**Hand-over note: cargo drone for a power-line service company**

The customer maintains lines and masts in hill country and builds its own field equipment, for its crews and for sister firms. It wants a coaxial multirotor cargo drone to take tools and fittings to sites that no road reaches. Plan for 30 a year.

What they need:

- Carry 53 kg on a sling and let it go on command in the air. Their slings end in a ring of 12 mm round steel, 60 mm inside.
- Hover with that load for 0.27 h (16 minutes) on about 38 kW. Their chargers serve packs of 89 V nominal.
- Take off at no more than 250 kg, load included.
- Work from pads with a clear circle of 4.5 m, measured over the turning blades.
- Travel in a van space 3.3 m long, 1.2 m wide and 1.2 m high. Loose parts may ride beside it. Two people should have it ready in 15 minutes.
- No battery over 20 kg. Packs are swapped in the field, and nobody should have to handle power leads.
- Touch down fully loaded at 0.4 m/s without lasting damage.
- Land under control after any one rotor drive fails. A single broken control lead must not stop the rotors in flight.
- The pilot arms and stops it from outside the rotors.
- It works in rain.

Their mechanics repair everything themselves, often far from base, with ordinary workshop methods. They want to remake a damaged part from a drawing.

This is a premium machine. A day on the ground costs them more than a dearer part, but they will ask why each expensive part is there.

---

## What the loads come to

My mass estimate is 188 kg with batteries: 179 kg of parts and about 9 kg of cables, of which the 24 arm leads make 6 kg. Take-off is then 241 kg. I estimate peak thrust at 4,000 N, still to be tested. That is 4,000 / (241 × 9.81) = 1.69 times the weight.

- Hook: peak thrust pulls 1.69 times the load's weight. I size for 2.04 times: 53 × 9.81 × 2.04 = 1,060 N.
- Arm: 4,000 / 6 = 667 N. At 0.98 m from the folding joint this makes 653 N m.
- Touchdown: I size for 0.5 m/s with the rotors cut. Four rubber mounts of 160 N/mm compress 14.1 mm, so each takes 2.25 kN.

## Six pairs inside 4.5 m

| Choice | Taken | Weighed | Why it loses |
|---|---|---|---|
| Arms | six, 1,300 mm propellers | four, same propellers | a third less disc area: 40 × √(6/4) = 49 kW |
| | | four, largest that fit (about 1,860 mm) | similar blades have (1.86/1.3)⁵ = 6 times the inertia; steering by rotor speed becomes slow |
| Propellers | 1,300 mm | 1,040 mm, with smaller motors | they hover on 38 kW at 200 kg, but take-off would be 230 kg: 38 × (230/200)^1.5 = 47 kW, and 0.27 h would need 12.7 kWh, more than the packs hold |
| Folding | sideways | downwards | the rotor axis is 980 mm from the fold; even at the 1.2 m height limit the roots stand under 0.9 m |
| Arm tube | aluminium | carbon | lighter, but harder to remake in the customer's workshop; the mass limit allows metal |
| Energy | four packs of 15 kg | three larger | 20 kg each, at the limit; if one drops out, hover draws 450 / 2 = 225 A through plugs rated at 175 A |

The motor axes lie 1,400 mm from the centre, which leaves 100 mm between neighbouring blade circles. The span is 4,100 mm.

Only the four side arms fold, by 60 degrees, until they lie parallel to the fixed front and rear arms. The van is long enough for the fixed pair, and this saves two joints.

## An arm that opens by hand and holds 653 N m

The tube tapers from 90 to 66 mm with a 1.5 mm wall. Just outside its socket the moment is 667 × 0.847 = 565 N m on a section modulus of 8,620 mm³, or 66 MPa. Annealed 5052 at the seam yields near 90 MPa. Fatigue at the 3 mm drain hole just beyond is to be tested. The taper closes the glue gap to 0.2 mm as the tube is pushed home.

At the fold two machined faces meet. Thrust presses their upper edges together, 50 mm above the line of pivot and lock, so these share 653 / 0.05 = 13 kN. The hook, 52 mm from the arm's axis against the pivot's 63, takes 7.1 kN. Its seat is concentric with its shaft, so load cannot turn it open. An eccentric pin sets the grip, and a spring catch holds the lever.

The roots are screwed between two 3 mm plates. At the fold the arm's moment is worth 653 / 0.107 = 6.1 kN in each plate; about the middle of a folding arm's screws it is 667 × 1.149 / 0.104 = 7.4 kN. Six M6 screws of class 10.9 at 10 kN and a friction of 0.2 grip 12 kN.

## One motor for both ways up

Hover takes 40.2 / 12 = 3.35 kW a motor. At 88 % and about 1,970 rpm that is 14.3 N m. A stator 40 mm long is rated at 11, so this one is 54 mm long, for 11 × 54 / 40 = 14.8 N m. The margin is under 4 %, and the winding's heat in hover is to be tested. The propeller is screwed to the bell, so the shaft carries no drive torque. Two 6003 bearings sit against opposed shoulders and take thrust either way. There is no reducer.

## Letting go under load

The finger is concentric with its pivot and the clevis walls keep the ring below it, so the servo works only against friction. With friction of 0.2 at the finger and 0.1 in the bushes, 1,060 N asks 5.94 + 0.53 = 6.5 N m. The servo is rated at 7 and peaks at 15.

## Landing on steel legs

The box hangs on four posts and stands on the skid frame through the rubber mounts. The legs are 22 × 3.5 mm tube. Where the tie meets a leg, 2.25 kN at 92 mm gives 253 MPa. S355 carries that in a level landing; welded 6061 would not. One skid touching first loads its two legs harder, which is still to be worked out.

## Pieces and processes at 30 a year

| Pieces | Material | Process | What it asks of the shape |
|---|---|---|---|
| Frame plates, webs | 6061 | laser | flat, with tabs in slots |
| Arm tubes | 5052 | rolled, seam welded | straight cone; grooves in the spigot for the weld root |
| Hinge blocks, sockets | 7075 | milled | cutter radii, open cable ways |
| Tip blocks, clevis | 6061 | milled | pocket corners of 6.5 mm radius for the cutter |
| Motor bases and bells; shafts | 6061; 303 stainless | turned | bells and shafts: mating seats from one chucking; bases: a bearing seat from each end |
| Lock hooks | 42CrMo4 | laser, milled jaw, zinc plated | flat blank |
| Skid frame | S355 | bent, coped, welded | one bend radius of 66 mm |
| Posts, beams, keel | 6061 | sawn, tapped | stock sections |
| Shells, lids | ASA | vacuum formed | 3 and 2 degrees of draft |
| Box sleeve, battery tray | 5052 | laser, rolled or bent | constant thickness |
| Hook cover | ASA | printed | flat floor |
| Busbars | copper, tinned | laser, tapped | flat |

Formed covers need only simple moulds, which suits 30 a year. Stators, magnet rings, propellers, speed controllers, packs, switchgear, servo and avionics are bought.

## 1,110 amps, and no single broken lead that opens the contactor

Four packs in parallel give 450 A in hover and 1,110 A at peak. Plus passes an 800 A fuse and a contactor to a copper ring; minus has its own ring below. Each drive has a 125 A fuse and two 16 mm² leads.

The contactor is bistable, so a broken lead or a dip of the 12 V supply leaves it closed. Opening needs one contact broken and a second made. The pilot's receiver can do both. Two flight controllers reach the speed controllers by separate throttle and data lines, and two converters feed the 12 V side.

The harnesses run inside the arms. At a fold they pass in conduits over edges rounded to 4 mm, with spare length coiled in the tube.

## Building it and keeping it flying

1. Weld the skid frame. Slide the floor frame into the box sleeve, then fit posts and hook. Set the box on the skid frame and screw the lower shell to its roof.
2. Build roots and power parts on the bottom plate, lower it onto the box and feed the battery leads down.
3. Add webs, top plate and avionics.
4. Build each arm complete, plug it in at its root and hang or bond it.
5. Fit packs, lids, upper shell and, last, propellers.

A pack change takes six quarter turns to open and six to close: four on the front lid and two on the bar behind it. Packs slide onto fixed plugs. Branch fuses are changed through slots in the top plate.

## Against the brief

| Target | Verdict |
|---|---|
| 53 kg, released on command | to be tested; 6.5 N m needed, 7 rated |
| Sling ring | missed; it fits hanging straight, in a window of 16 × 17 mm, but a ring this large touches servo or cover beyond about 20 degrees of swing along the pivot; the servo must move outward and the cover's slot grow, for a swing angle still to be worked out |
| 0.27 h at 38 kW | missed by 2 kW; 38 × (241/200)^1.5 × 1.04 / 1.3 = 40 kW, which uses 10.9 of 12.4 kWh; the time is to be tested |
| 89 V | met; 24-cell packs, 88.8 V |
| 250 kg | to be weighed; about 241 kg on my estimate |
| 4.5 m circle | met; 4.10 m |
| Van space | met without propellers; 2.93 × 0.97 × 0.98 m in 3.3 × 1.2 × 1.2 m |
| Ready in 15 minutes | to be tested |
| Packs under 20 kg, no leads handled | met; 15 kg |
| 0.4 m/s touchdown | to be tested; the upper bends share load with the tie |
| One drive lost | to be tested; a live rotor remains on that arm, but eleven rotors average 14.3 × 12 / 11 = 15.6 N m against 14.8 rated; how long the windings bear this must be worked out, and a larger motor fitted if it is too short for a landing |
| No stop from one broken control lead | to be tested by pulling leads; a cut signal cable to one drive stops that rotor only |
| Armed and stopped from outside | not shown yet; the control receiver has both contacts, but the arming board's circuit must be drawn and tried |
| Rain | to be tested; box and roof are sealed, arms and belly drain |
| Parts remade by their mechanics | to be tested; covers need their moulds, arm tubes need rolling and a seam weld |
| Cost | not costed; prices are to be asked. Paired flight controllers and converters cover a failure, two satellite receivers give heading, and the radar altimeter gives height over ground |

The weak spots:

- **Mass.** The metal airframe is heavy, and hover at 241 kg takes 40 kW, which misses the power target. Each kilogram costs 40 × 1.5 / 241 = 0.25 kW, so about 9 kg must come off. Weigh the first aircraft before promising the time.
- **Steering.** Blades of 1,300 mm have about (1.3/1.04)⁵ = 3 times the inertia of 1,040 mm ones. The slower steering is to be tested.
- **Propellers.** They come off for the van, and 48 screws eat into the 15 minutes. If a timed trial overruns, the hubs need a quicker fastening.
- **Folded arms** are to be strapped, not latched.
- **One main fuse and one contactor** serve all twelve drives. The 1,110 A peak exceeds the fuse's 800 A rating and must stay short. If either opens in flight, all rotors stop. A second fuse and contactor must lie in parallel, so that either path alone can carry the 450 A of hover through its 500 A contactor; the stop must then open both.

Still missing from the model, and all needed before its release:

- the second main fuse and contactor, for which the parts inside the rings must move
- room for the swinging ring
- the circuits of the hub and arming boards, which are drawn bare
- the straps for the folded arms
- a saving of about 9 kg, and of what the second fuse and contactor add

design.py (build123d, millimetres) builds the pieces and their assembly, and ends with product, the parts list, where each made piece names the folder of its shop programs. Its other words: bodies: what moves as one, the first standing still; joins: how the copies of a body hold; joints: a tree, each at 0 in the pose drawn; stops: copies that meet at the end of a range; cables: drawn only; order: each copy with the way it comes from, and how far; show: about six seconds of the product at work; bends: pressed aside as the other moves; carries: the load of its use; yearly: how many are made in a year; spec: the ratings, loads, sizes and flows of such a product; drives: what moves each axis; tools: tool points with their payload; balances: it walks, flies, swims or balances. Part 1 of 4:

FILE: design.py
"""Coaxial six-arm cargo drone: twelve rotors, four folding arms, a battery box and a cargo hook. The nose points to -Y."""

import functools
import math
from collections import defaultdict

from build123d import *


# ---------------------------------------------------------------- sizes

# Layout
ROTOR_R = 1400  # centre to each motor axis
ROOT_Z = 664  # arm roots, and the seam of the shell
DIHEDRAL = 5
FOLD_R = 420  # centre to the faces of the folding joints
# Each arm's bearing: the side of its hinge (0 on a fixed arm), and where its upper and lower blades stand
ARMS = {90: (0, 177, 34), 270: (0, 21, 74), 30: (1, 38, 87), 150: (-1, 171, 158), 210: (1, 96, 95), 330: (-1, 45, 28)}
LEAD_IN = 0.5
GLUE_LINE = 0.2
PITCH = {3: 0.5, 4: 0.7, 5: 0.8, 6: 1, 8: 1.25, 16: 1.5, 22: 1.5}
CLEAR = {3: 3.4, 4: 4.5, 5: 5.5, 6: 6.6, 8: 9}

TUBE_L, TUBE_ROOT_D, TUBE_TIP_D, TUBE_WALL = 905, 90, 66, 1.5
TUBE_AT = 48  # fold face to the tube's root
ROOT_SCREW_AT, TUBE_DRAIN_AT, RIVET_AT = 22, 92, 855  # along the tube; the drill is run through again once it is bonded
RIVET_D, RIVET_HOLE_D, RIVET_GRIP, DRAIN_D = 4.8, 4.9, 5.5, 3
FERRULE_W, FERRULE_D, FERRULE_BORE, EDGE_BREAK = 12, 94, 89.8, 0.3
POD_Z = ROOT_Z + (ROTOR_R - FOLD_R - TUBE_AT) * math.tan(math.radians(DIHEDRAL))
TUBE_TO_POD = (ROTOR_R - FOLD_R - TUBE_AT) / math.cos(math.radians(DIHEDRAL))

# Root blocks and folding joint
BLOCK_W, BLOCK_H, BLOCK_L = 96, 104, 220
DUCT_W, DUCT_H, DUCT_R, DUCT_L = 72, 88, 12, 102  # cable way
MOUTH_R, MOUTH_D = 4, 74.4  # the harnesses slide over these edges as an arm folds
WINDOW_FROM = 100  # fold face to the block's open top
SIDE_WINDOWS, SIDE_WINDOW_L, SIDE_WINDOW_H = (-187, -134), 42, 58
BLOCK_BOLTS, ROOT_BOLTS, BOLT_Y, BOLT_DEPTH = (-208, -169, -130), (-68, -30, 8), 42, 16
BLOCK_DOWEL_X, ROOT_DOWEL_X = -149.5, -49  # two dowels place a block on the bottom plate; its screws hold the arm's moment by friction
DOWEL_D, DOWEL_L, DOWEL_TIGHT_D, DOWEL_SLIP_D = 6, 12, 5.98, 6.1
BULKHEAD_T, BULKHEAD_PLAY, RECEPTACLE_Z = 6, 0.3, 16
ARM_LEAD_D, SIGNAL_D, CONDUIT_D, CONDUIT_L = 9, 4, 23, 200
ROOT_FROM, ROOT_DUCT_L, ROOT_COLLAR_L, ROOT_BORE_L = -80, 100, 20, 32
BLOCK_BULKHEAD_X, ROOT_BULKHEAD_X = -DUCT_L, ROOT_FROM + ROOT_DUCT_L - BULKHEAD_T  # each lies on its cable way's floor
SOCKET_CORNER, SPIGOT_L, SPIGOT_BORE = 12, 85, 74
SEAM_GROOVE_D, SEAM_GROOVE_Y = 20, 51  # room for the root of the tube's weld
HINGE_Y, KNUCKLE_R, KNUCKLE_FLAT, KNUCKLE_H, KNUCKLE_ROOT_R, FORK_GAP = 63, 14, 50.5, 66, 8.5, 68.2
FOLD_ANGLE = 60  # the side arms then lie parallel to the fixed ones
PIVOT_D, PIVOT_HEAD_D, PIVOT_HEAD_H, PIVOT_THREAD_L = 12, 18, 4, 13
BUSH_D, BUSH_L, BUSH_FLANGE_D = 14, 12, 20
RUNNING = 0.05  # play of a shaft in its reamed hole

# Arm lock: the lever turns a hook on the far side of the joint
LOCK_X, LOCK_REACH, LOCK_ANGLE, LOCK_T, LOCK_Y = 35, 50, 45, 8, 48.3
LOCK_SHAFT_D, LOCK_SQUARE, LOCK_HOOK_R, JAW_PLAY = 16, 11, 20, 1
STOP_PIN_D, STOP_PIN_L, STOP_PIN_HOLE_D, STOP_PIN_DEPTH = 10, 20, 9.98, 12
STUD_D, STUD_L, STUD_THROW, STUD_FLATS, STUD_FLATS_L = 12, 14, 0.8, 10, 5  # the eccentric's pin, which is turned to set the hook's grip
STUD_SEAT_D, STUD_SEAT_L, STUD_END = 14, 7, -25
LOCK_HOOK_HOLE_D, LOCK_HOOK_HOLES = 8, [(-18, 0), (-32, 0)]
LEVER_L, LEVER_H, LEVER_HUB_R = 255, 18, 14
LEVER_RISE = (TUBE_AT - LOCK_X) * math.sin(math.radians(DIHEDRAL))  # the shut lever over the tube's axis
KEEPER_AT, KEEPER_W, KEEPER_WALL, KEEPER_FACE, KEEPER_REST, KEEPER_FOOT = 112, 12, 3, 56.6, LEVER_RISE - LEVER_H / 2, -44
CATCH_T, CATCH_R, CATCH_SCREWS, CATCH_SCREW_DEPTH = 0.5, 2, (-38, -30), 7
CATCH_EYE_D, CATCH_KNEE_Y, CATCH_TAB_L, CATCH_FLARE = 4.8, LEVER_RISE + 6, 16, 25
CATCH_PIN_D, CATCH_PIN_L, CATCH_PIN_HOLE_D, CATCH_PIN_OUT = 4, 10, 3.98, 3
CATCH_STOP_T, CATCH_STOP_W, CATCH_STOP_Y, CATCH_STOP_ANGLE = 4, 8, (-26, 16), 15

# Tip block and motor plates
TIP_W, TIP_H, TIP_FRONT, TIP_BACK, COLLAR_D, COLLAR_END, THROAT_D, THROAT_END = 76, 101, 41, -48, 75, -112, 54, -20
MOTOR_Z = 51  # pod centre to each motor's foot
SEAT_L, SEAT_W, SEAT_R, SEAT_PLAY, MOTOR_PLATE_T, MOTOR_PLATE_BORE = 74, 66, 6.5, 0.2, 12, 30
CHAMBER_X, CHAMBER_W, PORT_X, PORT_H = (-27, 34), 56, (-26, 3), 54
PLATE_SCREW_D, PLATE_SCREW_X, PLATE_SCREW_Z, PLATE_SCREW_DEPTH, COUNTERSINK_D = 5, 29, 44, 13, 11.3  # ISO 10642
ESC_X, ESC_W, ESC_H, ESC_END_T = (-105, 5), 52, 80, 4
ESC_SCREWS, ESC_TAP_DEPTH = [(x, z) for x in (-38, -6) for z in (-33, 33)], 11
# Plugs of the drives: width and height of each body, and the height of its socket on the controller
POWER_PLUG, POWER_PLUG_Z, MOTOR_PLUG, MOTOR_PLUG_Z = (26, 18), -8, (26, 11), 19
PLUG_X, PLUG_BODY_L, PLUG_NOSE_L, PLUG_SHOULDER, POWER_POLES, MOTOR_POLES = sum(PORT_X) / 2, 22, 12, 2, 13, 8
RECEPTACLE, RECEPTACLE_L, RECEPTACLE_FLANGE = (30, 22), 28, 2

# Motor, measured from its foot
MOTOR_D, MOTOR_H, FOOT_D, FLANGE_D, FLANGE_H = 98, 98, 72, 92, 13
TOWER_D, TOWER_H, TOWER_STEP_D, TOWER_BORE, NUT_ROOM_D = 44, 78, 48, 31, 38
BEARING_BORE, BEARING_D, BEARING_W, BEARING_Z = 17, 35, 10, (12, 68)  # 6003
SPACER_D, SPACER_BORE, SPACER_L = 22, 17.1, BEARING_Z[1] - BEARING_Z[0] - BEARING_W
STATOR_D, STATOR_H, STATOR_Z, SLOTS, COIL_HEAD = 83, 54, 24, 24, 7
MAGNET_BORE, MAGNET_T, MAGNET_RING_D, MAGNET_RING_H, POLES = 84.2, 3, 94, 56, 28
SKIRT_Z, CEILING_Z, CEILING_D, BELL_TOP_D, BELL_BOSS_D = 15, 88, 90, 86, 32
SHAFT_SEAT_D, SHAFT_HEAD_D, SHAFT_HEAD_H, PROP_SPIGOT_D, PROP_SPIGOT_H = 20, 26, 3, 12, 12
SHAFT_END_Z, SHAFT_RELIEF_Z, SHAFT_RELIEF_D = -10, (11, 14), 13.8
MOTOR_PCD, PROP_PCD = 56, 40  # four M6, four M5
LEAD_R, LEAD_ANGLES, LEAD_HOLE_D, PHASE_LEAD_D = 30, (-16, 0, 16), 7, 5.5
VENTS, BASE_VENT_R, BASE_VENT_D, BELL_VENT_R, BELL_VENT_D = 8, 40, 5, 37.5, 9

# Propeller, 51 x 20 inch; rows of radius, chord, thickness, blade angle and rise
HUB_D, HUB_H, PROP_PLATE_D, PROP_PLATE_T = 64, 18, 56, 3
BLADE = [(16, 36, 13, 2, 0), (52, 48, 14.5, 11, 0), (95, 74, 15, 21, 0), (144, 104, 15, 25, 0), (194, 118, 14, 22.7, 0.6),
         (250, 117, 12.5, 17.9, 1.9), (312, 109, 10.9, 14.5, 3.8), (375, 99, 9.3, 12.2, 5.6), (437, 88, 7.8, 10.5, 7.5), (500, 76, 6.3, 9.2, 10),
         (556, 64, 5, 8.3, 12.5), (606, 49, 3.8, 7.6, 14.4), (650, 28, 2.3, 7.1, 16.3)]

PLATE_T = 3
DECK_Z, TOP_Z = ROOT_Z - BLOCK_H / 2, ROOT_Z + BLOCK_H / 2  # the plates' inner faces
PLATE_CORNERS, ACCESS_R = ((288, 280), (78, 443)), 100
LONG_WEB, SHORT_WEB = (176, 353, -38, 225), (278, 0, 90, 170)  # x, y, bearing, length
TAB_L, TAB_PLAY, TAB_LEAD_IN = 25, 0.4, 1.5
STANDOFF_D, STANDOFF_R, SIDE_STANDOFF_X, PILLAR_AT = 10, 170, 250, (130, 270)
PILLAR_FLATS, PILLAR_STUD_L, PILLAR_STUD_IN, TAP_DEPTH = 12, 25, 11, 14
POST_SLEEVE_D, SLEEVE_PILOT_D, DRIVER_HOLE_D, FUSE_SLOT, CLINCH_HOLE_D = 16, 12, 12, (64, 22), {4: 5.4, 5: 6.4}
SIGNAL_HOLE_D, ARM_WAY_R, SERVO_WAY, PACK_WAY = 12, (130, 165), (192, 0), (-192, 0)
FEED_WAY, ARMING_WAY, SENSOR_WAY = (140, -185), (62, 128), (-62, -128)

SHELL_W, SHELL_L, SHELL_FULLNESS, SHELL_DRAFT, SHELL_WALL = 616, 956, 4.5, 3, 2
ROOF_Z, SHOULDER_R, BILGE_R = 885, 130, 55
SHELL_GAP, ARM_SEAL_T, BLOCK_SEAL_W, BLOCK_SEAL_AT, TUBE_SEAL_W = 2.7, 4, 18, 303, 15  # sponge round the arms, squeezed to the gap
NOSE_RISE = 0.7  # of a fixed arm, where it leaves the shell
SEAM_GAP, GASKET_T, GASKET_BACK, GASKET_H = 3, 4.5, 3, 24  # the sponge is squeezed to the gap
SHELL_SCREW_AT = (130, 200)
WHIP_Y, GNSS_Y, ANTENNA_HOLE_D = -335, (-35, 325), 8.5
SWITCH_AT, SWITCH_HOLE_D, KEY_NOTCH_D, KEY_NOTCH_AT = (70, 170), 22.3, 3.2, 11.35  # stop button and key switch in 22 mm panel holes
RADAR_AT, RADAR_D, RADAR_Z, RADAR_H = (-264, -70), 50, 470, 65

BOX_W, BOX_H, BOX_R, BOX_Z, SLEEVE_L, SLEEVE_T = 470, 310, 30, 206, 800, 1.2
BOX_TOP = BOX_Z + BOX_H
LID_DEPTH, LID_EDGE_R, LID_WALL, LID_DRAFT, LID_INSET = 28, 24, 2.5, 2, 0.5
LID_STUD_Z = 100
TURN_STUD_D, TURN_NECK_D, TURN_PLAY, TURN_SEAT_L, TURN_WEB = 6.5, 3.5, 0.2, 17.5, (3, 5)  # quarter-turn fasteners
LID_GAP, SEAL_T, SEAL_W = 4, 6, 7  # the sponge is squeezed to the gap
# The frame
POST_AT, POST_W, BEAM_L, BEAM_W, BEAM_H, KEEL_W = (188, 320), 16, 400, 25, 20, 30
KEEL_SCREW_X, GEAR_BOLT_X = 8, 155
BEAM_Z = BOX_Z + SLEEVE_T
TRAY_Z = BEAM_Z + BEAM_H
POST_L, KEEL_L = BOX_TOP - SLEEVE_T - TRAY_Z, 2 * POST_AT[1] - BEAM_W
RISER_FLATS, RISER_L, RISER_STUD_L, RISER_STUD_IN = 25, DECK_Z - PLATE_T - BOX_TOP, 35, 17
TRAY_W, TRAY_L, TRAY_H, TRAY_T, BRACKET_L, BRACKET_H = 353, 674, 30, 2, 300, 16
PACK_W, PACK_L, PACK_H, PACK_PITCH, PACK_END, PACK_HANDLE_Z = 84, 620, 228, 88, 301, 150
PACK_Z, BOX_MIDDLE, POST_FACE = TRAY_Z + TRAY_T, BOX_Z + BOX_H / 2, POST_AT[1] + POST_W / 2
RAIL_FOOT, RAIL_TOP, RAIL_H, RAIL_PLAY, RAIL_Y, RAIL_SCREW_Y = 12, 18, 6, 0.4, (-332, 296), (-POST_AT[1], -20, 280)  # the packs' dovetail
PANEL_W, PANEL_H, PANEL_FLANGE, PANEL_SCREW_Z, PANEL_HOLE_D, PANEL_HOLE_Z = 396, 170, 18, 65, 40, 52
BAR_L, BAR_W, BAR_H, BAR_WALL, BAR_HOLE_D, BAR_PAD = 408, 20, 30, 1.5, 15, (350, 20, 12)  # the pad is squeezed to 9
PACK_LEAD_D, PLATE_RISER_D, ROOF_RISER_D = 11, 20, 16

# Skid frame
SKID_D, LEG_D, GEAR_BEND_R, CROSS_D, CROSS_Z = 25, 22, 66, 16, 85
SKID_WALL, LEG_WALL, CROSS_WALL = 2, 3.5, 1.5  # EN 10305 tube
SKID_X, SKID_FLAT, SKID_TIP_L, SKID_TIP_ANGLE = 400, 550, 140, 25
MOUNT_D, MOUNT_H, MOUNT_STUD_L, MOUNT_DEPTH = 40, 40, 20, 12
GEAR_LUG_L, GEAR_LUG_T, VENT_D = 62, 6, 3  # the lugs lie under the hoop, so that no bolt weakens it
FOOT_Y, HOOP_X, HOOP_Y, HOOP_Z = 432, 205, 354, BOX_Z - MOUNT_H + LEG_D / 2

# Cargo hook, inside the cover under the box
HOOK_Z, HOOK_T, HOOK_HUB_R, HOOK_ANGLE, HOOK_SQUARE = 168, 12, 10, 80, 8
FINGER_SEAT_R, FINGER_T, FINGER_FROM, SPOKE_ANGLE = 28, 9, 230, 325
CLEVIS_T, CLEVIS_W, CLEVIS_FOOT, CLEVIS_FLANGE, CLEVIS_SLOT, CLEVIS_R = 30, 76, -40, (124, 8), (12.8, 30), 6.5
CLEVIS_SCREW_Y, SLING_W, SLING_TOP, TANG = 52, 16, -11, (4, 5)  # the window over the finger is 16 wide and 17 high
HOOK_JOURNALS, HOOK_BUSH_WALL, HOOK_BUSH_L = (12, 8), 1, 8
SERVO_SCREWS, COVER_SCREWS, COVER_SCREW_DEPTH = [(-18, 20), (18, 20)], [(-10.7, -27), (10.7, 27)], 9
COVER_TOP_W, COVER_FOOT_W, COVER_R, COVER_WALL, COVER_FLOOR, SERVO_HOLE_AT = 174, 148, 30, 2, 3, (50, 0)
COVER_SLOT = (90, 40)
PAYLOAD_KG = 53

# Power distribution, between the plates
BUS_R, RING_W, BUS_W, BUS_T, INSULATOR_H, INSULATOR_ANGLES = 120, 16, 24, 6, 28, (60, 120, 240, 300)
MINUS_Z = DECK_Z + INSULATOR_H
PLUS_Z = MINUS_Z + BUS_T + INSULATOR_H
CONTACTOR_Y, CONTACTOR_STUDS, CONTACTOR_EARS = -50, 13, 35
FUSE_Y, FUSE_STUDS, FUSE_EARS, SENSOR_Y, LINK_TAP_Y, OUTLET_PITCH = 28.5, 30.5, 24, -82, -21, 12
MAIN_FUSE_D, MAIN_FUSE_L, MAIN_TAG = 38, 32, (25, 6)
BRANCH_FUSE_AT, BRANCH_FUSE_HOLES, MINUS_LUG = (139, 24), 42, (140, 7)  # along and across an arm, once on each side
BRANCH_FUSE_D, BRANCH_FUSE_L, BRANCH_TAG = 17.5, 26, (12.7, 1.6)
LUG_T, LUG_D, LUG_REACH, ELBOW_REACH, ELBOW_DROP, ELBOW_PITCH, MINUS_EAR_X = 3, 11, 34, 21, 22, 28, 84
FUSE_POST_H = PLUS_Z + BUS_T - LUG_T - DECK_Z
PLUS_INPUTS = [(k * ELBOW_PITCH, FUSE_Y + FUSE_STUDS) for k in (-2, -1, 1, 2)]
MINUS_INPUTS = [(x * MINUS_EAR_X, y * ELBOW_PITCH / 2) for x, y in ((-1, 1), (-1, -1), (1, -1), (1, 1))]
PLUS_RISERS, MINUS_RISERS = [(x, y + ELBOW_REACH) for x, y in PLUS_INPUTS], [(x - math.copysign(ELBOW_REACH, x), y) for x, y in MINUS_INPUTS]
RISERS = PLUS_RISERS + MINUS_RISERS

# Avionics on the top plate; length, width, height and places of each unit
UNITS = {"Converter": (70, 44, 22, [(-195, -255), (195, -255)]), "Satellite receiver": (60, 44, 16, [(-195, 255), (195, 255)]),
         "Radio": (70, 80, 26, [(0, -290)]), "Control receiver": (46, 30, 12, [(0, 290)])}
EAR_OUT, EAR_T = 5, 2
DAMPER_AT, DAMPER_D, DAMPER_H, DAMPER_STUD_L, AVIONICS_TRAY = (60, 100), 15, 15, 10, (144, 222)
CARRIER, CUBE, CONTROLLER_X = (94.5, 44.3, 10), (38.4, 22), 38
BOARD, BOARD_T, BOARD_HOLE_D, BOARD_HOLES, BOARD_Y, BOARD_LIFT = (120, 70), 1.6, 3.2, (110, 60), 208, 8
# Keyed, latching sockets on the two boards, from each board's middle
HUB_ORDER = (210, 150, 90, 30, 330, 270)
HUB_SOCKETS = {**{f"{half} {bearing}": (-40 + 16 * k, y) for k, bearing in enumerate(HUB_ORDER) for half, y in (("upper", 29), ("lower", 19))},
               "controller 2": (-42, 6), "controller 1": (-27, 6), "throttle": (-6, 6), "packs": (15, 6), "radar": (29, 6), "radio": (42, 6),
               "feed 1": (-43, -27), "arming": (-29, -27), "hook": (-11, -27), "receiver": (19, -29), "master": (29, -29), "feed 2": (43, -27)}
ARMING_SOCKETS = {"hub": (-42, -27), "coils": (-16, -27), "precharge": (38, -27), "stop": (-41, 27), "key": (-23, 27), "remote": (-6, 27)}

UP = (Align.CENTER, Align.CENTER, Align.MIN)
DOWN = (Align.CENTER, Align.CENTER, Align.MAX)
TUBE_SEAT = Location((TUBE_AT, 0, 0), (0, -DIHEDRAL, 0))  # the tube's root, from the fold face
TUBE_AXIS = Rot(0, -DIHEDRAL, 0)  # the tube's axis, from the pod's centre
STUD_SEAT = Location(Plane((LOCK_X - LOCK_REACH, -BLOCK_W / 2, STUD_THROW), x_dir=(0, 0, -1), z_dir=(0, -1, 0)))  # the eccentric, on its hinge block


# ---------------------------------------------------------------- features that many pieces share

def polar(radius, angle):
    return radius * math.cos(math.radians(angle)), radius * math.sin(math.radians(angle))


def turned(point, angle):
    return polar(math.hypot(*point), math.degrees(math.atan2(point[1], point[0])) + angle)


def corners(x, y):
    return [(x, y), (-x, y), (-x, -y), (x, -y)]


def across(frame, x):
    """The plane square to a frame's X axis, at x along it."""
    return Plane(frame * Location(Plane.YZ.offset(x)))


def facing(at, way):
    """A place whose Z points the given way."""
    return Location(Plane(at, z_dir=way))


def drilled(d, depth):
    Cylinder(d / 2, depth, align=DOWN, mode=Mode.SUBTRACT)


def tapped(d, depth):
    """A blind thread, drilled three pitches deeper."""
    drilled(d, depth)
    drilled(round(d - PITCH[d] + 0.01, 1), depth + 3 * PITCH[d])


def mouth(d, size=LEAD_IN):
    """The lead-in chamfer of a bore."""
    Cone(d / 2 - size, d / 2 + size, 2 * size, align=DOWN, mode=Mode.SUBTRACT)


def turn_outline(points, mode=Mode.ADD):
    """Revolves an outline of (radius, z) about Z."""
    with BuildSketch(Plane.XZ, mode=Mode.PRIVATE) as outline:
        Polygon(*points, align=None)
    revolve(outline.sketch, Axis.Z, mode=mode)


def bent_strip(midline, thickness, inner_radius, width):
    """Bent sheet: its middle line lies in XY, its width runs along Z."""
    with BuildPart() as strip:
        with BuildSketch():
            with BuildLine():
                FilletPolyline(*midline, radius=inner_radius + thickness / 2)
            trace(line_width=thickness)
        extrude(amount=width / 2, both=True)
    return strip.part


def tube_r(along):
    return (TUBE_ROOT_D + (TUBE_TIP_D - TUBE_ROOT_D) * along / TUBE_L) / 2


def spigot_r(along):
    return tube_r(along) - TUBE_WALL - GLUE_LINE


# ---------------------------------------------------------------- arms

def make_arm_tube():
    with BuildPart() as tube:
        with BuildSketch():
            Polygon((0, tube_r(0) - TUBE_WALL), (TUBE_L, tube_r(TUBE_L) - TUBE_WALL), (TUBE_L, tube_r(TUBE_L)), (0, tube_r(0)), align=None)
        revolve(axis=Axis.X)
        for along, d in ((ROOT_SCREW_AT, CLEAR[5]), (RIVET_AT, RIVET_HOLE_D)):
            with Locations((along, 0)):
                Hole(d / 2)
        with Locations((TUBE_DRAIN_AT, 0)):
            drilled(DRAIN_D, TUBE_ROOT_D)
    return tube.part


def make_tube_ferrule():
    with BuildPart() as ferrule:
        Cylinder(FERRULE_D / 2, FERRULE_W)
        Hole(FERRULE_BORE / 2)
        chamfer(ferrule.edges().filter_by(GeomType.CIRCLE), EDGE_BREAK)
        with Locations(Plane.YZ):
            Hole(CLEAR[5] / 2)
    return ferrule.part


def add_spigot(bore_depth):
    """The hollow taper on which an arm tube is bonded, with a groove for its seam either side, and the two threads that lock it."""
    with Locations(across(TUBE_SEAT, 0)):
        Cone(spigot_r(0), spigot_r(SPIGOT_L - 1), SPIGOT_L - 1, align=UP)
    with Locations(across(TUBE_SEAT, SPIGOT_L - 1)):
        Cone(spigot_r(SPIGOT_L - 1), spigot_r(SPIGOT_L - 1) - 1, 1, align=UP)
    with Locations(across(TUBE_SEAT, SPIGOT_L)):
        drilled(SPIGOT_BORE, SPIGOT_L + bore_depth)
        mouth(SPIGOT_BORE)
        with Locations((-SEAM_GROOVE_Y, 0), (SEAM_GROOVE_Y, 0)):
            drilled(SEAM_GROOVE_D, SPIGOT_L)
    with Locations(TUBE_SEAT * Pos(ROOT_SCREW_AT, 0, 0)):
        Cylinder(2.5, TUBE_ROOT_D, mode=Mode.SUBTRACT)


def knuckle_outline(root_r, heel):
    """A knuckle seen from above, on a block that lies toward +X. The heel lands on the other block when the arm is folded."""
    side = BLOCK_W / 2
    with BuildSketch() as knuckle:
        Polygon((0, side - 4), (30, side - 4), (30, side), (KNUCKLE_R, side), (KNUCKLE_R, HINGE_Y), (0, HINGE_Y), align=None)
        fillet(knuckle.vertices().sort_by_distance((KNUCKLE_R, side, 0))[0], root_r)
        with Locations((0, HINGE_Y)):
            Circle(KNUCKLE_R)
            if heel:
                toe, back = (turned((x, side - HINGE_Y), -FOLD_ANGLE) for x in (-18, -12))
                first, last = (polar(KNUCKLE_R, math.degrees(math.atan2(y, x) + way * math.acos(KNUCKLE_R / math.hypot(x, y))))
                               for (x, y), way in ((toe, -1), (back, 1)))
                Polygon((0, 0), first, toe, back, last, align=None)
        with Locations((0, KNUCKLE_FLAT)):
            Rectangle(KNUCKLE_R, KNUCKLE_R, align=Align.MAX, mode=Mode.SUBTRACT)
    return knuckle.sketch


def stop_pin_at():
    """x, z of the pin on which the open lock hook comes to rest."""
    x, z = turned((-22, -LOCK_HOOK_R - STOP_PIN_D / 2), LOCK_ANGLE)
    return LOCK_X + x, z


MOUTH_Z = (MOUTH_R - TUBE_AT) * math.tan(math.radians(DIHEDRAL))  # of the socket's bore, behind its rounded edge


@functools.cache
def make_arm_socket_left():
    with BuildPart() as socket:
        with BuildSketch(Plane.YZ):
            RectangleRounded(BLOCK_W, BLOCK_H, SOCKET_CORNER)
        extrude(amount=TUBE_AT + 10)
        split(bisect_by=across(TUBE_SEAT, 0), keep=Keep.BOTTOM)
        extrude(knuckle_outline(KNUCKLE_ROOT_R, heel=True), KNUCKLE_H / 2, both=True)
        add_spigot(TUBE_AT + 10)
        with BuildSketch(Plane.XY.offset(MOUTH_Z)):
            Rectangle(MOUTH_R, MOUTH_D / 2 + MOUTH_R, align=Align.MIN)
            with Locations((MOUTH_R, MOUTH_D / 2 + MOUTH_R)):
                Circle(MOUTH_R, mode=Mode.SUBTRACT)
        revolve(axis=Axis((0, 0, MOUTH_Z), (1, 0, 0)), mode=Mode.SUBTRACT)
        with Locations((0, HINGE_Y)):
            Hole(BUSH_D / 2)
        with Locations(*(facing((0, HINGE_Y, s * KNUCKLE_H / 2), (0, 0, s)) for s in (-1, 1))):
            mouth(BUSH_D)
        with Locations(facing((LOCK_X, 0, 0), (0, 1, 0))):
            Hole(LOCK_SHAFT_D / 2)
        x, z = stop_pin_at()
        with Locations(facing((x, -BLOCK_W / 2, z), (0, -1, 0))):
            drilled(STOP_PIN_HOLE_D, STOP_PIN_DEPTH + 1)
    return socket.part


def make_arm_socket_right():
    with BuildPart() as socket:
        add(mirror(make_arm_socket_left(), Plane.XZ, mode=Mode.PRIVATE))
    return socket.part


DOWEL_DEPTH = DOWEL_L - PLATE_T + 1


def holes_for_plates(bolts, dowel, dowel_faces):
    def on_faces(stations, faces):
        return Locations(*(facing((x, y, s * BLOCK_H / 2), (0, 0, s)) for x in stations for y in (-BOLT_Y, BOLT_Y) for s in faces))

    with on_faces(bolts, (-1, 1)):
        tapped(6, BOLT_DEPTH)
    with on_faces([dowel], dowel_faces):
        drilled(DOWEL_TIGHT_D, DOWEL_DEPTH)


def make_hinge_block():
    """The fixed half of a folding joint; turned over, it serves the other hand."""
    with BuildPart() as block:
        Box(BLOCK_L, BLOCK_W, BLOCK_H, align=(Align.MAX, Align.CENTER, Align.CENTER))
        extrude(knuckle_outline(10.5, heel=False).mirror(Plane.YZ), BLOCK_H / 2, both=True)
        with Locations((0, BLOCK_W / 2, 0)):
            Box(80, 40, FORK_GAP, align=(Align.CENTER, Align.MIN, Align.CENTER), mode=Mode.SUBTRACT)
        with BuildSketch(Plane.YZ):
            RectangleRounded(DUCT_W, DUCT_H, DUCT_R)
        extrude(amount=-DUCT_L, mode=Mode.SUBTRACT)
        fillet([edge for face in block.faces().filter_by(Plane.YZ) for wire in face.inner_wires() for edge in wire.edges()], MOUTH_R)
        with BuildSketch():
            with Locations((-WINDOW_FROM - BLOCK_L / 2, 0)):
                RectangleRounded(BLOCK_L, DUCT_W, DUCT_R)
        extrude(amount=BLOCK_H, both=True, mode=Mode.SUBTRACT)
        with BuildSketch(Plane.XZ):
            with Locations(*((x, 0) for x in SIDE_WINDOWS)):
                RectangleRounded(SIDE_WINDOW_L, SIDE_WINDOW_H, DUCT_R)
        extrude(amount=BLOCK_W, both=True, mode=Mode.SUBTRACT)
        holes_for_plates(BLOCK_BOLTS, BLOCK_DOWEL_X, (-1, 1))
        with Locations((0, HINGE_Y)):
            Hole(PIVOT_D / 2)
        with Locations(*(facing((0, HINGE_Y, s * BLOCK_H / 2), (0, 0, s)) for s in (-1, 1))):
            mouth(PIVOT_D)
        with Locations(STUD_SEAT):
            CounterBoreHole(CLEAR[8] / 2, STUD_SEAT_D / 2, STUD_SEAT_L, BLOCK_W / 2)
    return block.part


def make_root_socket():
    """Carries a fixed arm."""
    with BuildPart() as socket:
        with BuildSketch(Plane.YZ.offset(ROOT_FROM)):
            Rectangle(BLOCK_W, BLOCK_H)
        extrude(amount=TUBE_AT - ROOT_FROM)
        split(bisect_by=across(TUBE_SEAT, -ROOT_COLLAR_L), keep=Keep.BOTTOM)
        with Locations(across(TUBE_SEAT, 0)):
            Cylinder(TUBE_ROOT_D / 2, ROOT_COLLAR_L, align=DOWN)
        add_spigot(ROOT_BORE_L)
        with BuildSketch(Plane.YZ.offset(ROOT_FROM)):
            RectangleRounded(DUCT_W, DUCT_H, DUCT_R)
        extrude(amount=ROOT_DUCT_L, mode=Mode.SUBTRACT)
        holes_for_plates(ROOT_BOLTS, ROOT_DOWEL_X, (-1,))
    return socket.part


def make_duct_bulkhead():
    """Set in sealant, it shuts a cable way against rain and carries the receptacles of the arm's two harnesses."""
    with BuildPart() as bulkhead:
        with BuildSketch():
            RectangleRounded(DUCT_W - 2 * BULKHEAD_PLAY, DUCT_H - 2 * BULKHEAD_PLAY, DUCT_R)
            with Locations((0, -RECEPTACLE_Z), (0, RECEPTACLE_Z)):
                RectangleRounded(*(size + 2 * BULKHEAD_PLAY for size in RECEPTACLE), 3, mode=Mode.SUBTRACT)
        extrude(amount=BULKHEAD_T)
    return bulkhead.part


PIVOT_GRIP = BLOCK_H + 0.2
PIVOT_OUTLINE = [(0, PIVOT_HEAD_H), (0, -PIVOT_GRIP - PIVOT_THREAD_L), (3.2, -PIVOT_GRIP - PIVOT_THREAD_L), (4, 0.8 - PIVOT_GRIP - PIVOT_THREAD_L),
                 (4, -PIVOT_GRIP - 2.5), (3.1, -PIVOT_GRIP - 2.5), (3.1, -PIVOT_GRIP), ((PIVOT_D - RUNNING) / 2 - LEAD_IN, -PIVOT_GRIP),
                 ((PIVOT_D - RUNNING) / 2, LEAD_IN - PIVOT_GRIP), ((PIVOT_D - RUNNING) / 2, 0), (PIVOT_HEAD_D / 2, 0), (PIVOT_HEAD_D / 2, PIVOT_HEAD_H)]
PIVOT_FLATS = 16


def make_fold_pivot():
    with BuildPart() as pivot:
        turn_outline(PIVOT_OUTLINE)
        Box(PIVOT_HEAD_D + 2, PIVOT_FLATS, 4 * BLOCK_H, mode=Mode.INTERSECT)
    return pivot.part


LOCK_SHAFT_L = 2 * (LOCK_Y + LOCK_T) - 0.4


def make_lock_shaft():
    with BuildPart() as shaft:
        Cylinder((LOCK_SHAFT_D - RUNNING) / 2, LOCK_SHAFT_L)
        chamfer(shaft.edges().filter_by(GeomType.CIRCLE), LEAD_IN)
        with BuildSketch(Plane.XY.offset(LOCK_Y), Plane.XY.offset(-LOCK_Y - LOCK_T)):
            Circle(LOCK_SHAFT_D)
            Rectangle(LOCK_SQUARE, LOCK_SQUARE, mode=Mode.SUBTRACT)
        extrude(amount=LOCK_T, mode=Mode.SUBTRACT)
        with Locations(*(facing((0, 0, s * LOCK_SHAFT_L / 2), (0, 0, s)) for s in (-1, 1))):
            tapped(5, TAP_DEPTH)
    return shaft.part


def drive_hole(angle):
    """The hole that fits the lock shaft's square."""
    with BuildSketch(mode=Mode.PRIVATE) as hole:
        Rectangle(LOCK_SQUARE + RUNNING, LOCK_SQUARE + RUNNING, rotation=angle)
    return hole.sketch


CATCH_PIN_AT = KEEPER_AT + (TUBE_AT - LOCK_X) * math.cos(math.radians(DIHEDRAL))  # along the lever


def make_lock_lever():
    with BuildPart() as lever:
        with BuildSketch():
            half, grip, tip = LEVER_H / 2, 0.65 * LEVER_L, 5
            Polygon((0, -half), (grip, -half), (LEVER_L - tip, -tip), (LEVER_L - tip, tip), (grip, half), (0, half), align=None)
            Circle(LEVER_HUB_R)
            with Locations((LEVER_L - tip, 0)):
                Circle(tip)
            add(drive_hole(0), mode=Mode.SUBTRACT)
            holes((CATCH_PIN_HOLE_D, [(CATCH_PIN_AT, 0)]))
        extrude(amount=LOCK_T / 2, both=True)
    return lever.part


def lock_hook_blank():
    with BuildSketch(mode=Mode.PRIVATE) as blank:
        SlotCenterPoint((-LOCK_REACH / 2, 0), (0, 0), 2 * LOCK_HOOK_R)
        add(drive_hole(DIHEDRAL), mode=Mode.SUBTRACT)
        with Locations(*LOCK_HOOK_HOLES):
            Circle(LOCK_HOOK_HOLE_D / 2, mode=Mode.SUBTRACT)
    return blank.sketch


def make_lock_hook():
    """Its seat is concentric with the shaft, so that the load cannot open it; a ramp at the mouth draws the joint shut."""
    seat = LOCK_REACH + STUD_D / 2
    with BuildPart() as hook:
        with BuildSketch():
            add(lock_hook_blank())
            with BuildLine(mode=Mode.PRIVATE) as stud_path:
                CenterArc((0, 0), LOCK_REACH - JAW_PLAY / 2, 150, 32)
            SlotArc(stud_path.edge(), STUD_D + JAW_PLAY, mode=Mode.SUBTRACT)
            Polygon(polar(seat - 0.5, 176), polar(LOCK_REACH, 155), polar(seat + 2.5, 155), align=None, mode=Mode.SUBTRACT)
        extrude(amount=LOCK_T / 2, both=True)
    return hook.part


STUD_SEAT_R = (STUD_SEAT_D - RUNNING) / 2
STUD_OUTLINE = [(0, STUD_END), (3.2, STUD_END), (4, STUD_END + 0.8), (4, -STUD_SEAT_L - 2.5), (3.1, -STUD_SEAT_L - 2.5), (3.1, -STUD_SEAT_L),
                (STUD_SEAT_R - LEAD_IN, -STUD_SEAT_L), (STUD_SEAT_R, LEAD_IN - STUD_SEAT_L), (STUD_SEAT_R, 0), (0, 0)]


def make_lock_eccentric():
    """Turned by its flats until the hook draws the joint tight, then locked by its nut."""
    with BuildPart() as eccentric:
        turn_outline(STUD_OUTLINE)
        with Locations((STUD_THROW, 0)):
            Cylinder(STUD_D / 2, STUD_L, align=UP)
        with Locations(*((0, s * (STUD_FLATS / 2 + 1), STUD_L) for s in (-1, 1))):
            Box(STUD_SEAT_D, 2, STUD_FLATS_L, align=DOWN, mode=Mode.SUBTRACT)
    return eccentric.part


KEEPER_BORE = 2 * (tube_r(KEEPER_AT - KEEPER_W / 2) + GLUE_LINE)


def make_lever_keeper():
    with BuildPart() as keeper:
        with BuildSketch() as outline:
            Circle(KEEPER_BORE / 2 + KEEPER_WALL)
            with Locations((KEEPER_FACE, KEEPER_REST)):
                Rectangle(KEEPER_FACE, KEEPER_REST - KEEPER_FOOT, align=Align.MAX)
            fillet([v for v in outline.vertices() if v.Y < -1 and v.X < KEEPER_FACE - 1], 1.6)
            Circle(KEEPER_BORE / 2, mode=Mode.SUBTRACT)
        extrude(amount=KEEPER_W / 2, both=True)
        with Locations(*(facing((KEEPER_FACE, y, 0), (1, 0, 0)) for y in CATCH_SCREWS)):
            tapped(3, CATCH_SCREW_DEPTH)
    return keeper.part


CATCH_X = KEEPER_FACE + CATCH_T / 2
CATCH_TAB = polar(CATCH_TAB_L, 90 - CATCH_FLARE)
CATCH_LINE = [(CATCH_X, KEEPER_FOOT), (CATCH_X, CATCH_KNEE_Y), (CATCH_X + CATCH_TAB[0], CATCH_KNEE_Y + CATCH_TAB[1])]
CATCH_HOLES = [(CATCH_EYE_D, LEVER_RISE), *((CLEAR[3], y) for y in CATCH_SCREWS)]


def make_safety_catch():
    """A leaf spring whose eye snaps over the lever's pin, so that a pull on the lever only stretches it; the thumb presses its tab outward."""
    with BuildPart() as catch:
        add(bent_strip(CATCH_LINE, CATCH_T, CATCH_R, KEEPER_W))
        for d, y in CATCH_HOLES:
            with Locations(facing((KEEPER_FACE, y, 0), (1, 0, 0))):
                Hole(d / 2)
    return catch.part


def catch_stop_outline():
    heel, top = CATCH_STOP_Y
    inside = [(0, KEEPER_FOOT), (0, heel), ((top - heel) * math.tan(math.radians(CATCH_STOP_ANGLE)), top)]
    with BuildSketch(mode=Mode.PRIVATE) as outline:
        Polygon(*((x + CATCH_STOP_T, y) for x, y in inside), *inside[::-1], align=None)
    return outline.sketch


def make_catch_stop():
    """Clamps the catch, and meets its tab after 8 mm: the pin is then free, and the leaf still springs back."""
    with BuildPart() as stop:
        extrude(catch_stop_outline(), CATCH_STOP_W / 2, both=True)
        with Locations(*(facing((0, y, 0), (1, 0, 0)) for y in CATCH_SCREWS)):
            Hole(CLEAR[3] / 2)
    return stop.part


# ---------------------------------------------------------------- pods and motors

TUBE_END = TUBE_L - TUBE_TO_POD
TIP_DRAIN_Z = MOTOR_PLATE_T - MOTOR_Z + DRAIN_D  # just over the chamber's floor


def collar_bore_r(x):
    return tube_r(TUBE_TO_POD + x) + GLUE_LINE


def make_tip_block():
    with BuildPart() as block:
        with BuildSketch(Plane.YZ.offset(TIP_FRONT)):
            Rectangle(TIP_W, TIP_H)
        extrude(amount=COLLAR_END)
        split(bisect_by=across(TUBE_AXIS, TIP_BACK), keep=Keep.TOP)
        with Locations(across(TUBE_AXIS, COLLAR_END)):
            Cylinder(COLLAR_D / 2, TIP_BACK - COLLAR_END, align=UP)
            Cone(collar_bore_r(COLLAR_END), collar_bore_r(TUBE_END), TUBE_END - COLLAR_END, align=UP, mode=Mode.SUBTRACT)
            Cylinder(THROAT_D / 2, THROAT_END - COLLAR_END, align=UP, mode=Mode.SUBTRACT)
        with Locations(across(TUBE_AXIS, COLLAR_END).location * Rot(180, 0, 0)):
            mouth(2 * collar_bore_r(COLLAR_END))
        with Locations(TUBE_AXIS * Pos(RIVET_AT - TUBE_TO_POD, 0, 0)):
            Hole(RIVET_HOLE_D / 2)
        for s in (-1, 1):
            with BuildSketch(Plane.XY.offset(s * (MOTOR_Z - MOTOR_PLATE_T))):
                RectangleRounded(SEAT_L, SEAT_W, SEAT_R)
            extrude(amount=s * MOTOR_PLATE_T, mode=Mode.SUBTRACT)
        with BuildSketch():
            with Locations((sum(CHAMBER_X) / 2, 0)):
                RectangleRounded(CHAMBER_X[1] - CHAMBER_X[0], CHAMBER_W, SEAT_R)
        extrude(amount=TIP_H, both=True, mode=Mode.SUBTRACT)
        with BuildSketch(Plane.XZ):
            with Locations((sum(PORT_X) / 2, 0)):
                RectangleRounded(PORT_X[1] - PORT_X[0], PORT_H, SEAT_R)
        extrude(amount=TIP_W, both=True, mode=Mode.SUBTRACT)
        for s in (-1, 1):
            with Locations(*(facing((x, s * TIP_W / 2, z), (0, s, 0)) for x, z in corners(PLATE_SCREW_X, PLATE_SCREW_Z))):
                drilled(CLEAR[PLATE_SCREW_D], 10)
                Cone(CLEAR[PLATE_SCREW_D] / 2, COUNTERSINK_D / 2, (COUNTERSINK_D - CLEAR[PLATE_SCREW_D]) / 2, align=DOWN, mode=Mode.SUBTRACT)
            with Locations(*(facing((x, s * TIP_W / 2, z), (0, s, 0)) for x, z in ESC_SCREWS)):
                tapped(4, ESC_TAP_DEPTH)
        with Locations(facing((TIP_FRONT, 0, 0), (1, 0, 0))):
            drilled(16, 10)  # M16 x 1.5 for the tip light
        with Locations(facing((TIP_FRONT, 0, TIP_DRAIN_Z), (1, 0, 0))):
            drilled(DRAIN_D, 10)
    return block.part


MOTOR_SINK_D, MOTOR_SCREW_SINK = 11, 6.5
LEAD_HOLES = [polar(LEAD_R, a) for a in LEAD_ANGLES]
MOTOR_SCREWS = [polar(MOTOR_PCD / 2, 45 + 90 * k) for k in range(4)]
PROP_SCREWS = [polar(PROP_PCD / 2, 45 + 90 * k) for k in range(4)]


def make_motor_plate():
    with BuildPart() as plate:
        with BuildSketch():
            RectangleRounded(SEAT_L - SEAT_PLAY, SEAT_W - SEAT_PLAY, SEAT_R)
            Circle(MOTOR_PLATE_BORE / 2, mode=Mode.SUBTRACT)
            with Locations(*LEAD_HOLES):
                Circle(LEAD_HOLE_D / 2, mode=Mode.SUBTRACT)
        extrude(amount=-MOTOR_PLATE_T)
        with Locations(*(facing((x, y, -MOTOR_PLATE_T), (0, 0, -1)) for x, y in MOTOR_SCREWS)):
            CounterBoreHole(CLEAR[6] / 2, MOTOR_SINK_D / 2, MOTOR_SCREW_SINK)
        with Locations(*(facing((x, s * (SEAT_W - SEAT_PLAY) / 2, PLATE_SCREW_Z - MOTOR_Z), (0, s, 0)) for x, s in corners(PLATE_SCREW_X, 1))):
            tapped(PLATE_SCREW_D, PLATE_SCREW_DEPTH)
    return plate.part


BASE_OUTSIDE = [(FOOT_D / 2, 0), (FOOT_D / 2, 3), (FLANGE_D / 2, FLANGE_H - 2), (FLANGE_D / 2, FLANGE_H), (TOWER_STEP_D / 2, FLANGE_H),
                (TOWER_STEP_D / 2, STATOR_Z), (TOWER_D / 2, STATOR_Z), (TOWER_D / 2, TOWER_H - LEAD_IN), (TOWER_D / 2 - LEAD_IN, TOWER_H)]
BEARING_SEAT_R = BEARING_D / 2 - 0.005
BASE_INSIDE = [(BEARING_SEAT_R + LEAD_IN, TOWER_H), (BEARING_SEAT_R, TOWER_H - LEAD_IN), (BEARING_SEAT_R, BEARING_Z[1]), (TOWER_BORE / 2, BEARING_Z[1]),
               (TOWER_BORE / 2, BEARING_Z[0] + BEARING_W), (BEARING_SEAT_R, BEARING_Z[0] + BEARING_W), (BEARING_SEAT_R, BEARING_Z[0]),
               (NUT_ROOM_D / 2, BEARING_Z[0] - 1.5), (NUT_ROOM_D / 2, 0)]
BASE_VENTS = [polar(BASE_VENT_R, 360 * (k + 0.5) / VENTS) for k in range(VENTS)]
BELL_VENTS = [polar(BELL_VENT_R, 360 * (k + 0.5) / VENTS) for k in range(VENTS)]


def make_motor_base():
    with BuildPart() as base:
        turn_outline(BASE_OUTSIDE + BASE_INSIDE)
        for spots, d in ((MOTOR_SCREWS, 6), (LEAD_HOLES, LEAD_HOLE_D), (BASE_VENTS, BASE_VENT_D)):
            with Locations(*spots):
                Hole(d / 2)
    return base.part


MAGNET_Z = STATOR_Z + (STATOR_H - MAGNET_RING_H) / 2
BELL_SEAT_R, BOSS_Z = MAGNET_RING_D / 2 + 0.03, MAGNET_Z + MAGNET_RING_H
BELL_OUTSIDE = [(MOTOR_D / 2, SKIRT_Z), (MOTOR_D / 2, CEILING_Z + 1), (BELL_TOP_D / 2, MOTOR_H)]
BELL_INSIDE = [(SHAFT_HEAD_D / 2 + 0.5, MOTOR_H), (SHAFT_HEAD_D / 2 + 0.5, MOTOR_H - SHAFT_HEAD_H), (SHAFT_SEAT_D / 2 + LEAD_IN, MOTOR_H - SHAFT_HEAD_H),
               (SHAFT_SEAT_D / 2, MOTOR_H - SHAFT_HEAD_H - LEAD_IN), (SHAFT_SEAT_D / 2, BOSS_Z), (BELL_BOSS_D / 2, BOSS_Z), (BELL_BOSS_D / 2, CEILING_Z),
               (CEILING_D / 2, CEILING_Z), (CEILING_D / 2, BOSS_Z), (BELL_SEAT_R, BOSS_Z),
               (BELL_SEAT_R, SKIRT_Z + LEAD_IN), (BELL_SEAT_R + LEAD_IN, SKIRT_Z)]


def make_motor_bell():
    """Its boss reaches down to the upper bearing, and holds the propeller square to the shaft."""
    with BuildPart() as bell:
        turn_outline(BELL_OUTSIDE + BELL_INSIDE)
        for spots, d in ((PROP_SCREWS, 5), (BELL_VENTS, BELL_VENT_D)):
            with Locations(*spots):
                Hole(d / 2)
    return bell.part


SHAFT_R, SHAFT_SEAT_R, SHAFT_TOP = BEARING_BORE / 2 - 0.005, SHAFT_SEAT_D / 2 + 0.025, MOTOR_H + PROP_SPIGOT_H
SHAFT_OUTLINE = [(0, SHAFT_END_Z), (7, SHAFT_END_Z), (8, SHAFT_END_Z + 1), (8, SHAFT_RELIEF_Z[0]), (SHAFT_RELIEF_D / 2, SHAFT_RELIEF_Z[0]),
                 (SHAFT_RELIEF_D / 2, SHAFT_RELIEF_Z[1]), (SHAFT_R - LEAD_IN, SHAFT_RELIEF_Z[1]), (SHAFT_R, SHAFT_RELIEF_Z[1] + LEAD_IN),
                 (SHAFT_R, TOWER_H), (SHAFT_SEAT_R - 0.3, TOWER_H), (SHAFT_SEAT_R, TOWER_H + 1), (SHAFT_SEAT_R, MOTOR_H - SHAFT_HEAD_H),
                 (SHAFT_HEAD_D / 2, MOTOR_H - SHAFT_HEAD_H), (SHAFT_HEAD_D / 2, MOTOR_H), ((PROP_SPIGOT_D - RUNNING) / 2, MOTOR_H),
                 ((PROP_SPIGOT_D - RUNNING) / 2, SHAFT_TOP - LEAD_IN), ((PROP_SPIGOT_D - RUNNING) / 2 - LEAD_IN, SHAFT_TOP), (0, SHAFT_TOP)]


def make_motor_shaft():
    """Pressed into the bell, and sliding in the bearings; its head is trapped under the propeller, so that it holds the thrust either way up."""
    with BuildPart() as shaft:
        turn_outline(SHAFT_OUTLINE)
    return shaft.part


def make_bearing_spacer():
    """The shaft nut clamps both inner rings on it. It is as long as the base between its shoulders, so that the bearings keep their play."""
    return plain_ring(SPACER_BORE, SPACER_D, SPACER_L)


def make_propeller_plate():
    with BuildPart() as plate:
        with BuildSketch():
            Circle(PROP_PLATE_D / 2)
            Circle(PROP_SPIGOT_D / 2, mode=Mode.SUBTRACT)
            with Locations(*PROP_SCREWS):
                Circle(CLEAR[5] / 2, mode=Mode.SUBTRACT)
        extrude(amount=PROP_PLATE_T)
    return plate.part


def make_stator():
    with BuildPart() as stator:
        with BuildSketch(Plane.XY.offset(STATOR_Z)):
            Circle(STATOR_D / 2)
            Circle(TOWER_D / 2 + 0.03, mode=Mode.SUBTRACT)
            with PolarLocations(STATOR_D / 2, SLOTS, 180 / SLOTS):
                Rectangle(4, 2.5, mode=Mode.SUBTRACT)
        extrude(amount=STATOR_H)
        with BuildSketch(Plane.XY.offset(STATOR_Z - COIL_HEAD)):
            with PolarLocations(33, SLOTS):
                Rectangle(12, 6)
        extrude(amount=STATOR_H + 2 * COIL_HEAD)
    return stator.part


def make_magnet_ring():
    with BuildPart() as ring:
        with BuildSketch(Plane.XY.offset(MAGNET_Z)):
            Circle(MAGNET_RING_D / 2)
            Circle(MAGNET_BORE / 2, mode=Mode.SUBTRACT)
            with PolarLocations(MAGNET_BORE / 2, POLES):
                Rectangle(2 * MAGNET_T, 1.5, mode=Mode.SUBTRACT)
        extrude(amount=MAGNET_RING_H)
    return ring.part


def blade_section(radius, chord, thickness, angle, rise):
    """A cambered aerofoil, its leading edge toward +Y."""
    points = []
    for k in range(-8, 9):
        u = 1 - math.cos(math.pi * k / 16)
        half = 5 * thickness * (0.2969 * math.sqrt(u) - 0.126 * u - 0.3516 * u ** 2 + 0.2843 * u ** 3 - 0.1015 * u ** 4) + 0.2 * u
        y, z = turned(((0.42 - u) * chord, 0.1 * chord * (u * (1 - u) - 0.2) + math.copysign(half, k)), angle)
        points.append(Vector(radius, y, z + rise))
    return Face(Wire([Edge.make_spline(points, parameters=list(range(17))), Edge.make_line(points[-1], points[0])]))

@functools.cache
def make_propeller_ccw():
    with BuildPart() as blade:
        loft([blade_section(*row) for row in BLADE])
    with BuildPart() as propeller:
        Cylinder(HUB_D / 2, HUB_H)
        for angle in (0, 180):
            add(blade.part, rotation=(0, 0, angle))
        Hole(PROP_SPIGOT_D / 2, HUB_H)
        with Locations(*PROP_SCREWS):
            Hole(CLEAR[5] / 2, HUB_H)
    return propeller.part


def make_propeller_cw():
    with BuildPart() as propeller:
        add(mirror(make_propeller_ccw(), Plane.XZ, mode=Mode.PRIVATE))
    return propeller.part


ESC_SINK = 5


def keyed_nose(width, height):
    """The outline of a plug's nose in XZ, with one corner cut off as its key."""
    x, z, key = width / 2, height / 2, height / 3
    with BuildSketch(Plane.XZ, mode=Mode.PRIVATE) as nose:
        Polygon((-x, -z), (x, -z), (x, z), (key - x, z), (-x, z - key), align=None)
    return nose.sketch


def drive_nose(body):
    return keyed_nose(*(size - 2 * PLUG_SHOULDER for size in body))


def make_speed_controller():
    """Potted, with a finned air duct; its inner face lies on y = 0."""
    with BuildPart() as case:
        with BuildSketch(Plane.YZ.offset(ESC_X[0])):
            with Locations((ESC_W / 2, 0)):
                RectangleRounded(ESC_W, ESC_H, 4)
            with Locations((ESC_W / 2 + 4, 0)), GridLocations(1, 9, 1, 5):
                Rectangle(32, 6, mode=Mode.SUBTRACT)
        extrude(amount=ESC_X[1] - ESC_X[0] - ESC_END_T)
        with Locations(*(facing((x, ESC_W, z), (0, 1, 0)) for x, z in ESC_SCREWS)):
            CounterBoreHole(CLEAR[4] / 2, 4, ESC_SINK)
        for body, z in ((POWER_PLUG, POWER_PLUG_Z), (MOTOR_PLUG, MOTOR_PLUG_Z)):
            extrude(Pos(PLUG_X, 0, z) * drive_nose(body), PLUG_NOSE_L, dir=(0, 1, 0), mode=Mode.SUBTRACT)
    return case.part


def drive_plug(body):
    """Its nose points along +Y, and fingers hold the body behind it. Contacts and latch are not drawn"""
    with BuildPart() as plug:
        with BuildSketch(Plane.XZ):
            RectangleRounded(*body, 3)
        extrude(amount=PLUG_BODY_L)
        extrude(drive_nose(body), PLUG_NOSE_L, dir=(0, 1, 0))
        chamfer(plug.faces().sort_by(Axis.Y)[-1].edges(), LEAD_IN)
    return plug.part


def make_controller_plug():
    """One on each end of a controller's harness."""
    return drive_plug(POWER_PLUG)


def make_motor_plug():
    return drive_plug(MOTOR_PLUG)


def make_root_receptacle():
    """The lugs and the signal plug on its leads pass through its hole in the bulkhead."""
    with BuildPart() as receptacle:
        for grow, length in ((0, RECEPTACLE_L), (2 * RECEPTACLE_FLANGE, RECEPTACLE_FLANGE)):
            with BuildSketch(Plane.XZ):
                RectangleRounded(*(size + grow for size in RECEPTACLE), 3)
            extrude(amount=-length)
        extrude(drive_nose(POWER_PLUG), PLUG_NOSE_L, dir=(0, 1, 0), mode=Mode.SUBTRACT)
    return receptacle.part


def make_controller_fan_plate():
    with BuildPart() as plate:
        with BuildSketch(Plane.YZ.offset(ESC_X[1] - ESC_END_T)):
            with Locations((ESC_W / 2, 0)):
                RectangleRounded(ESC_W, ESC_H, 4)
            with Locations((ESC_W / 2 + 2, 0)):
                Circle(20, mode=Mode.SUBTRACT)
                Circle(7)
                with PolarLocations(13, 4, 45):
                    Rectangle(16, 2)
        extrude(amount=ESC_END_T)
    return plate.part


def make_tip_light():
    with BuildPart() as light:
        Cylinder(20, 22, align=UP)
        fillet(light.edges().sort_by(Axis.Z)[-1], 14)
        Cylinder(8, 7, align=DOWN)
    return light.part


# ---------------------------------------------------------------- centre frame

def arm_frame(bearing):
    """The middle of an arm's fold face, with X outward."""
    return Rot(0, 0, bearing) * Pos(FOLD_R, 0, ROOT_Z)


def block_screws(bearing):
    return [turned((FOLD_R + x, y), bearing) for x in (BLOCK_BOLTS if ARMS[bearing][0] else ROOT_BOLTS) for y in (-BOLT_Y, BOLT_Y)]


def block_dowels(bearing):
    return [turned((FOLD_R + (BLOCK_DOWEL_X if ARMS[bearing][0] else ROOT_DOWEL_X), y), bearing) for y in (-BOLT_Y, BOLT_Y)]


def at_branches(spot, z=0):
    """A place for each of the twelve drives, with X along its arm."""
    return [Rot(0, 0, bearing) * Pos(spot[0], s * spot[1], z) for bearing in ARMS for s in (1, -1)]


def unit_screws(x, y, length):
    return [(x, y + s * (length / 2 + EAR_OUT)) for s in (-1, 1)]


def board_screws(y):
    return [(u, y + v) for u, v in corners(BOARD_HOLES[0] / 2, BOARD_HOLES[1] / 2)]


LONG_WEBS = [(x, y, math.copysign(1, x * y) * LONG_WEB[2]) for x, y in corners(*LONG_WEB[:2])]
SHORT_WEBS = [(s * SHORT_WEB[0], *SHORT_WEB[1:3]) for s in (-1, 1)]
PLAIN_STANDOFFS = [polar(STANDOFF_R, 60 * k) for k in range(6)] + [(s * SIDE_STANDOFF_X, 0) for s in (-1, 1)]
STANDOFFS = PLAIN_STANDOFFS + corners(*PILLAR_AT)
INSULATORS = [polar(BUS_R, a) for a in INSULATOR_ANGLES]
CONTACTOR_SCREWS = [(s * CONTACTOR_EARS, CONTACTOR_Y) for s in (-1, 1)]
FUSE_SCREWS = [(s * FUSE_EARS, FUSE_Y) for s in (-1, 1)]
RADAR_WAY = (RADAR_AT[0] + 15, RADAR_AT[1] + 8)
ARM_WAYS = {bearing: polar(ARM_WAY_R[abs(side)], bearing) for bearing, (side, _, _) in ARMS.items()}
THROUGH_WAYS, TOP_WAYS = [SERVO_WAY, PACK_WAY, RADAR_WAY], [*ARM_WAYS.values(), FEED_WAY, (-FEED_WAY[0], FEED_WAY[1]), ARMING_WAY, SENSOR_WAY]
DOWELS = [p for bearing in ARMS for p in block_dowels(bearing)]
FUSE_PAD, FUSE_POST = ((BRANCH_FUSE_AT[0] + s * BRANCH_FUSE_HOLES / 2, BRANCH_FUSE_AT[1]) for s in (-1, 1))
FUSE_PADS, FUSE_POSTS, MINUS_LUGS = ([tuple(at.position)[:2] for at in at_branches(spot)] for spot in (FUSE_PAD, FUSE_POST, MINUS_LUG))
RING_TAP = (BUS_R, 0)
# Tapped holes, by thread
TOP_PLATE_THREADS = {3: [p for length, _, _, spots in UNITS.values() for x, y in spots for p in unit_screws(x, y, length)]
                     + board_screws(-BOARD_Y) + board_screws(BOARD_Y)}
AVIONICS_TRAY_THREADS = {3: [p for s in (-1, 1) for p in unit_screws(s * CONTROLLER_X, 0, CARRIER[0])]}


def holes(*sets):
    """Cuts round holes out of the open sketch: pairs of a diameter and its places."""
    for d, spots in sets:
        with Locations(*spots):
            Circle(d / 2, mode=Mode.SUBTRACT)


def plate_outline():
    """What the two plates share: outline, block and standoff holes, slots for the webs' tabs and three cable holes."""
    with BuildSketch(mode=Mode.PRIVATE) as plate:
        points = [p for corner in PLATE_CORNERS for p in corners(*corner)]
        Polygon(*sorted(points, key=lambda p: math.atan2(p[1], p[0])), align=None)
        fillet(plate.vertices(), 15)
        holes((CLEAR[6], [p for bearing in ARMS for p in block_screws(bearing)]), (CLEAR[5], STANDOFFS), (SIGNAL_HOLE_D, THROUGH_WAYS))
        for webs, length in ((LONG_WEBS, LONG_WEB[3]), (SHORT_WEBS, SHORT_WEB[3])):
            with Locations(*(Location((x, y, 0), a) for x, y, a in webs)), GridLocations(length / 2, 1, 2, 1):
                Rectangle(TAB_L + TAB_PLAY, PLATE_T + TAB_PLAY, mode=Mode.SUBTRACT)
    return plate.sketch
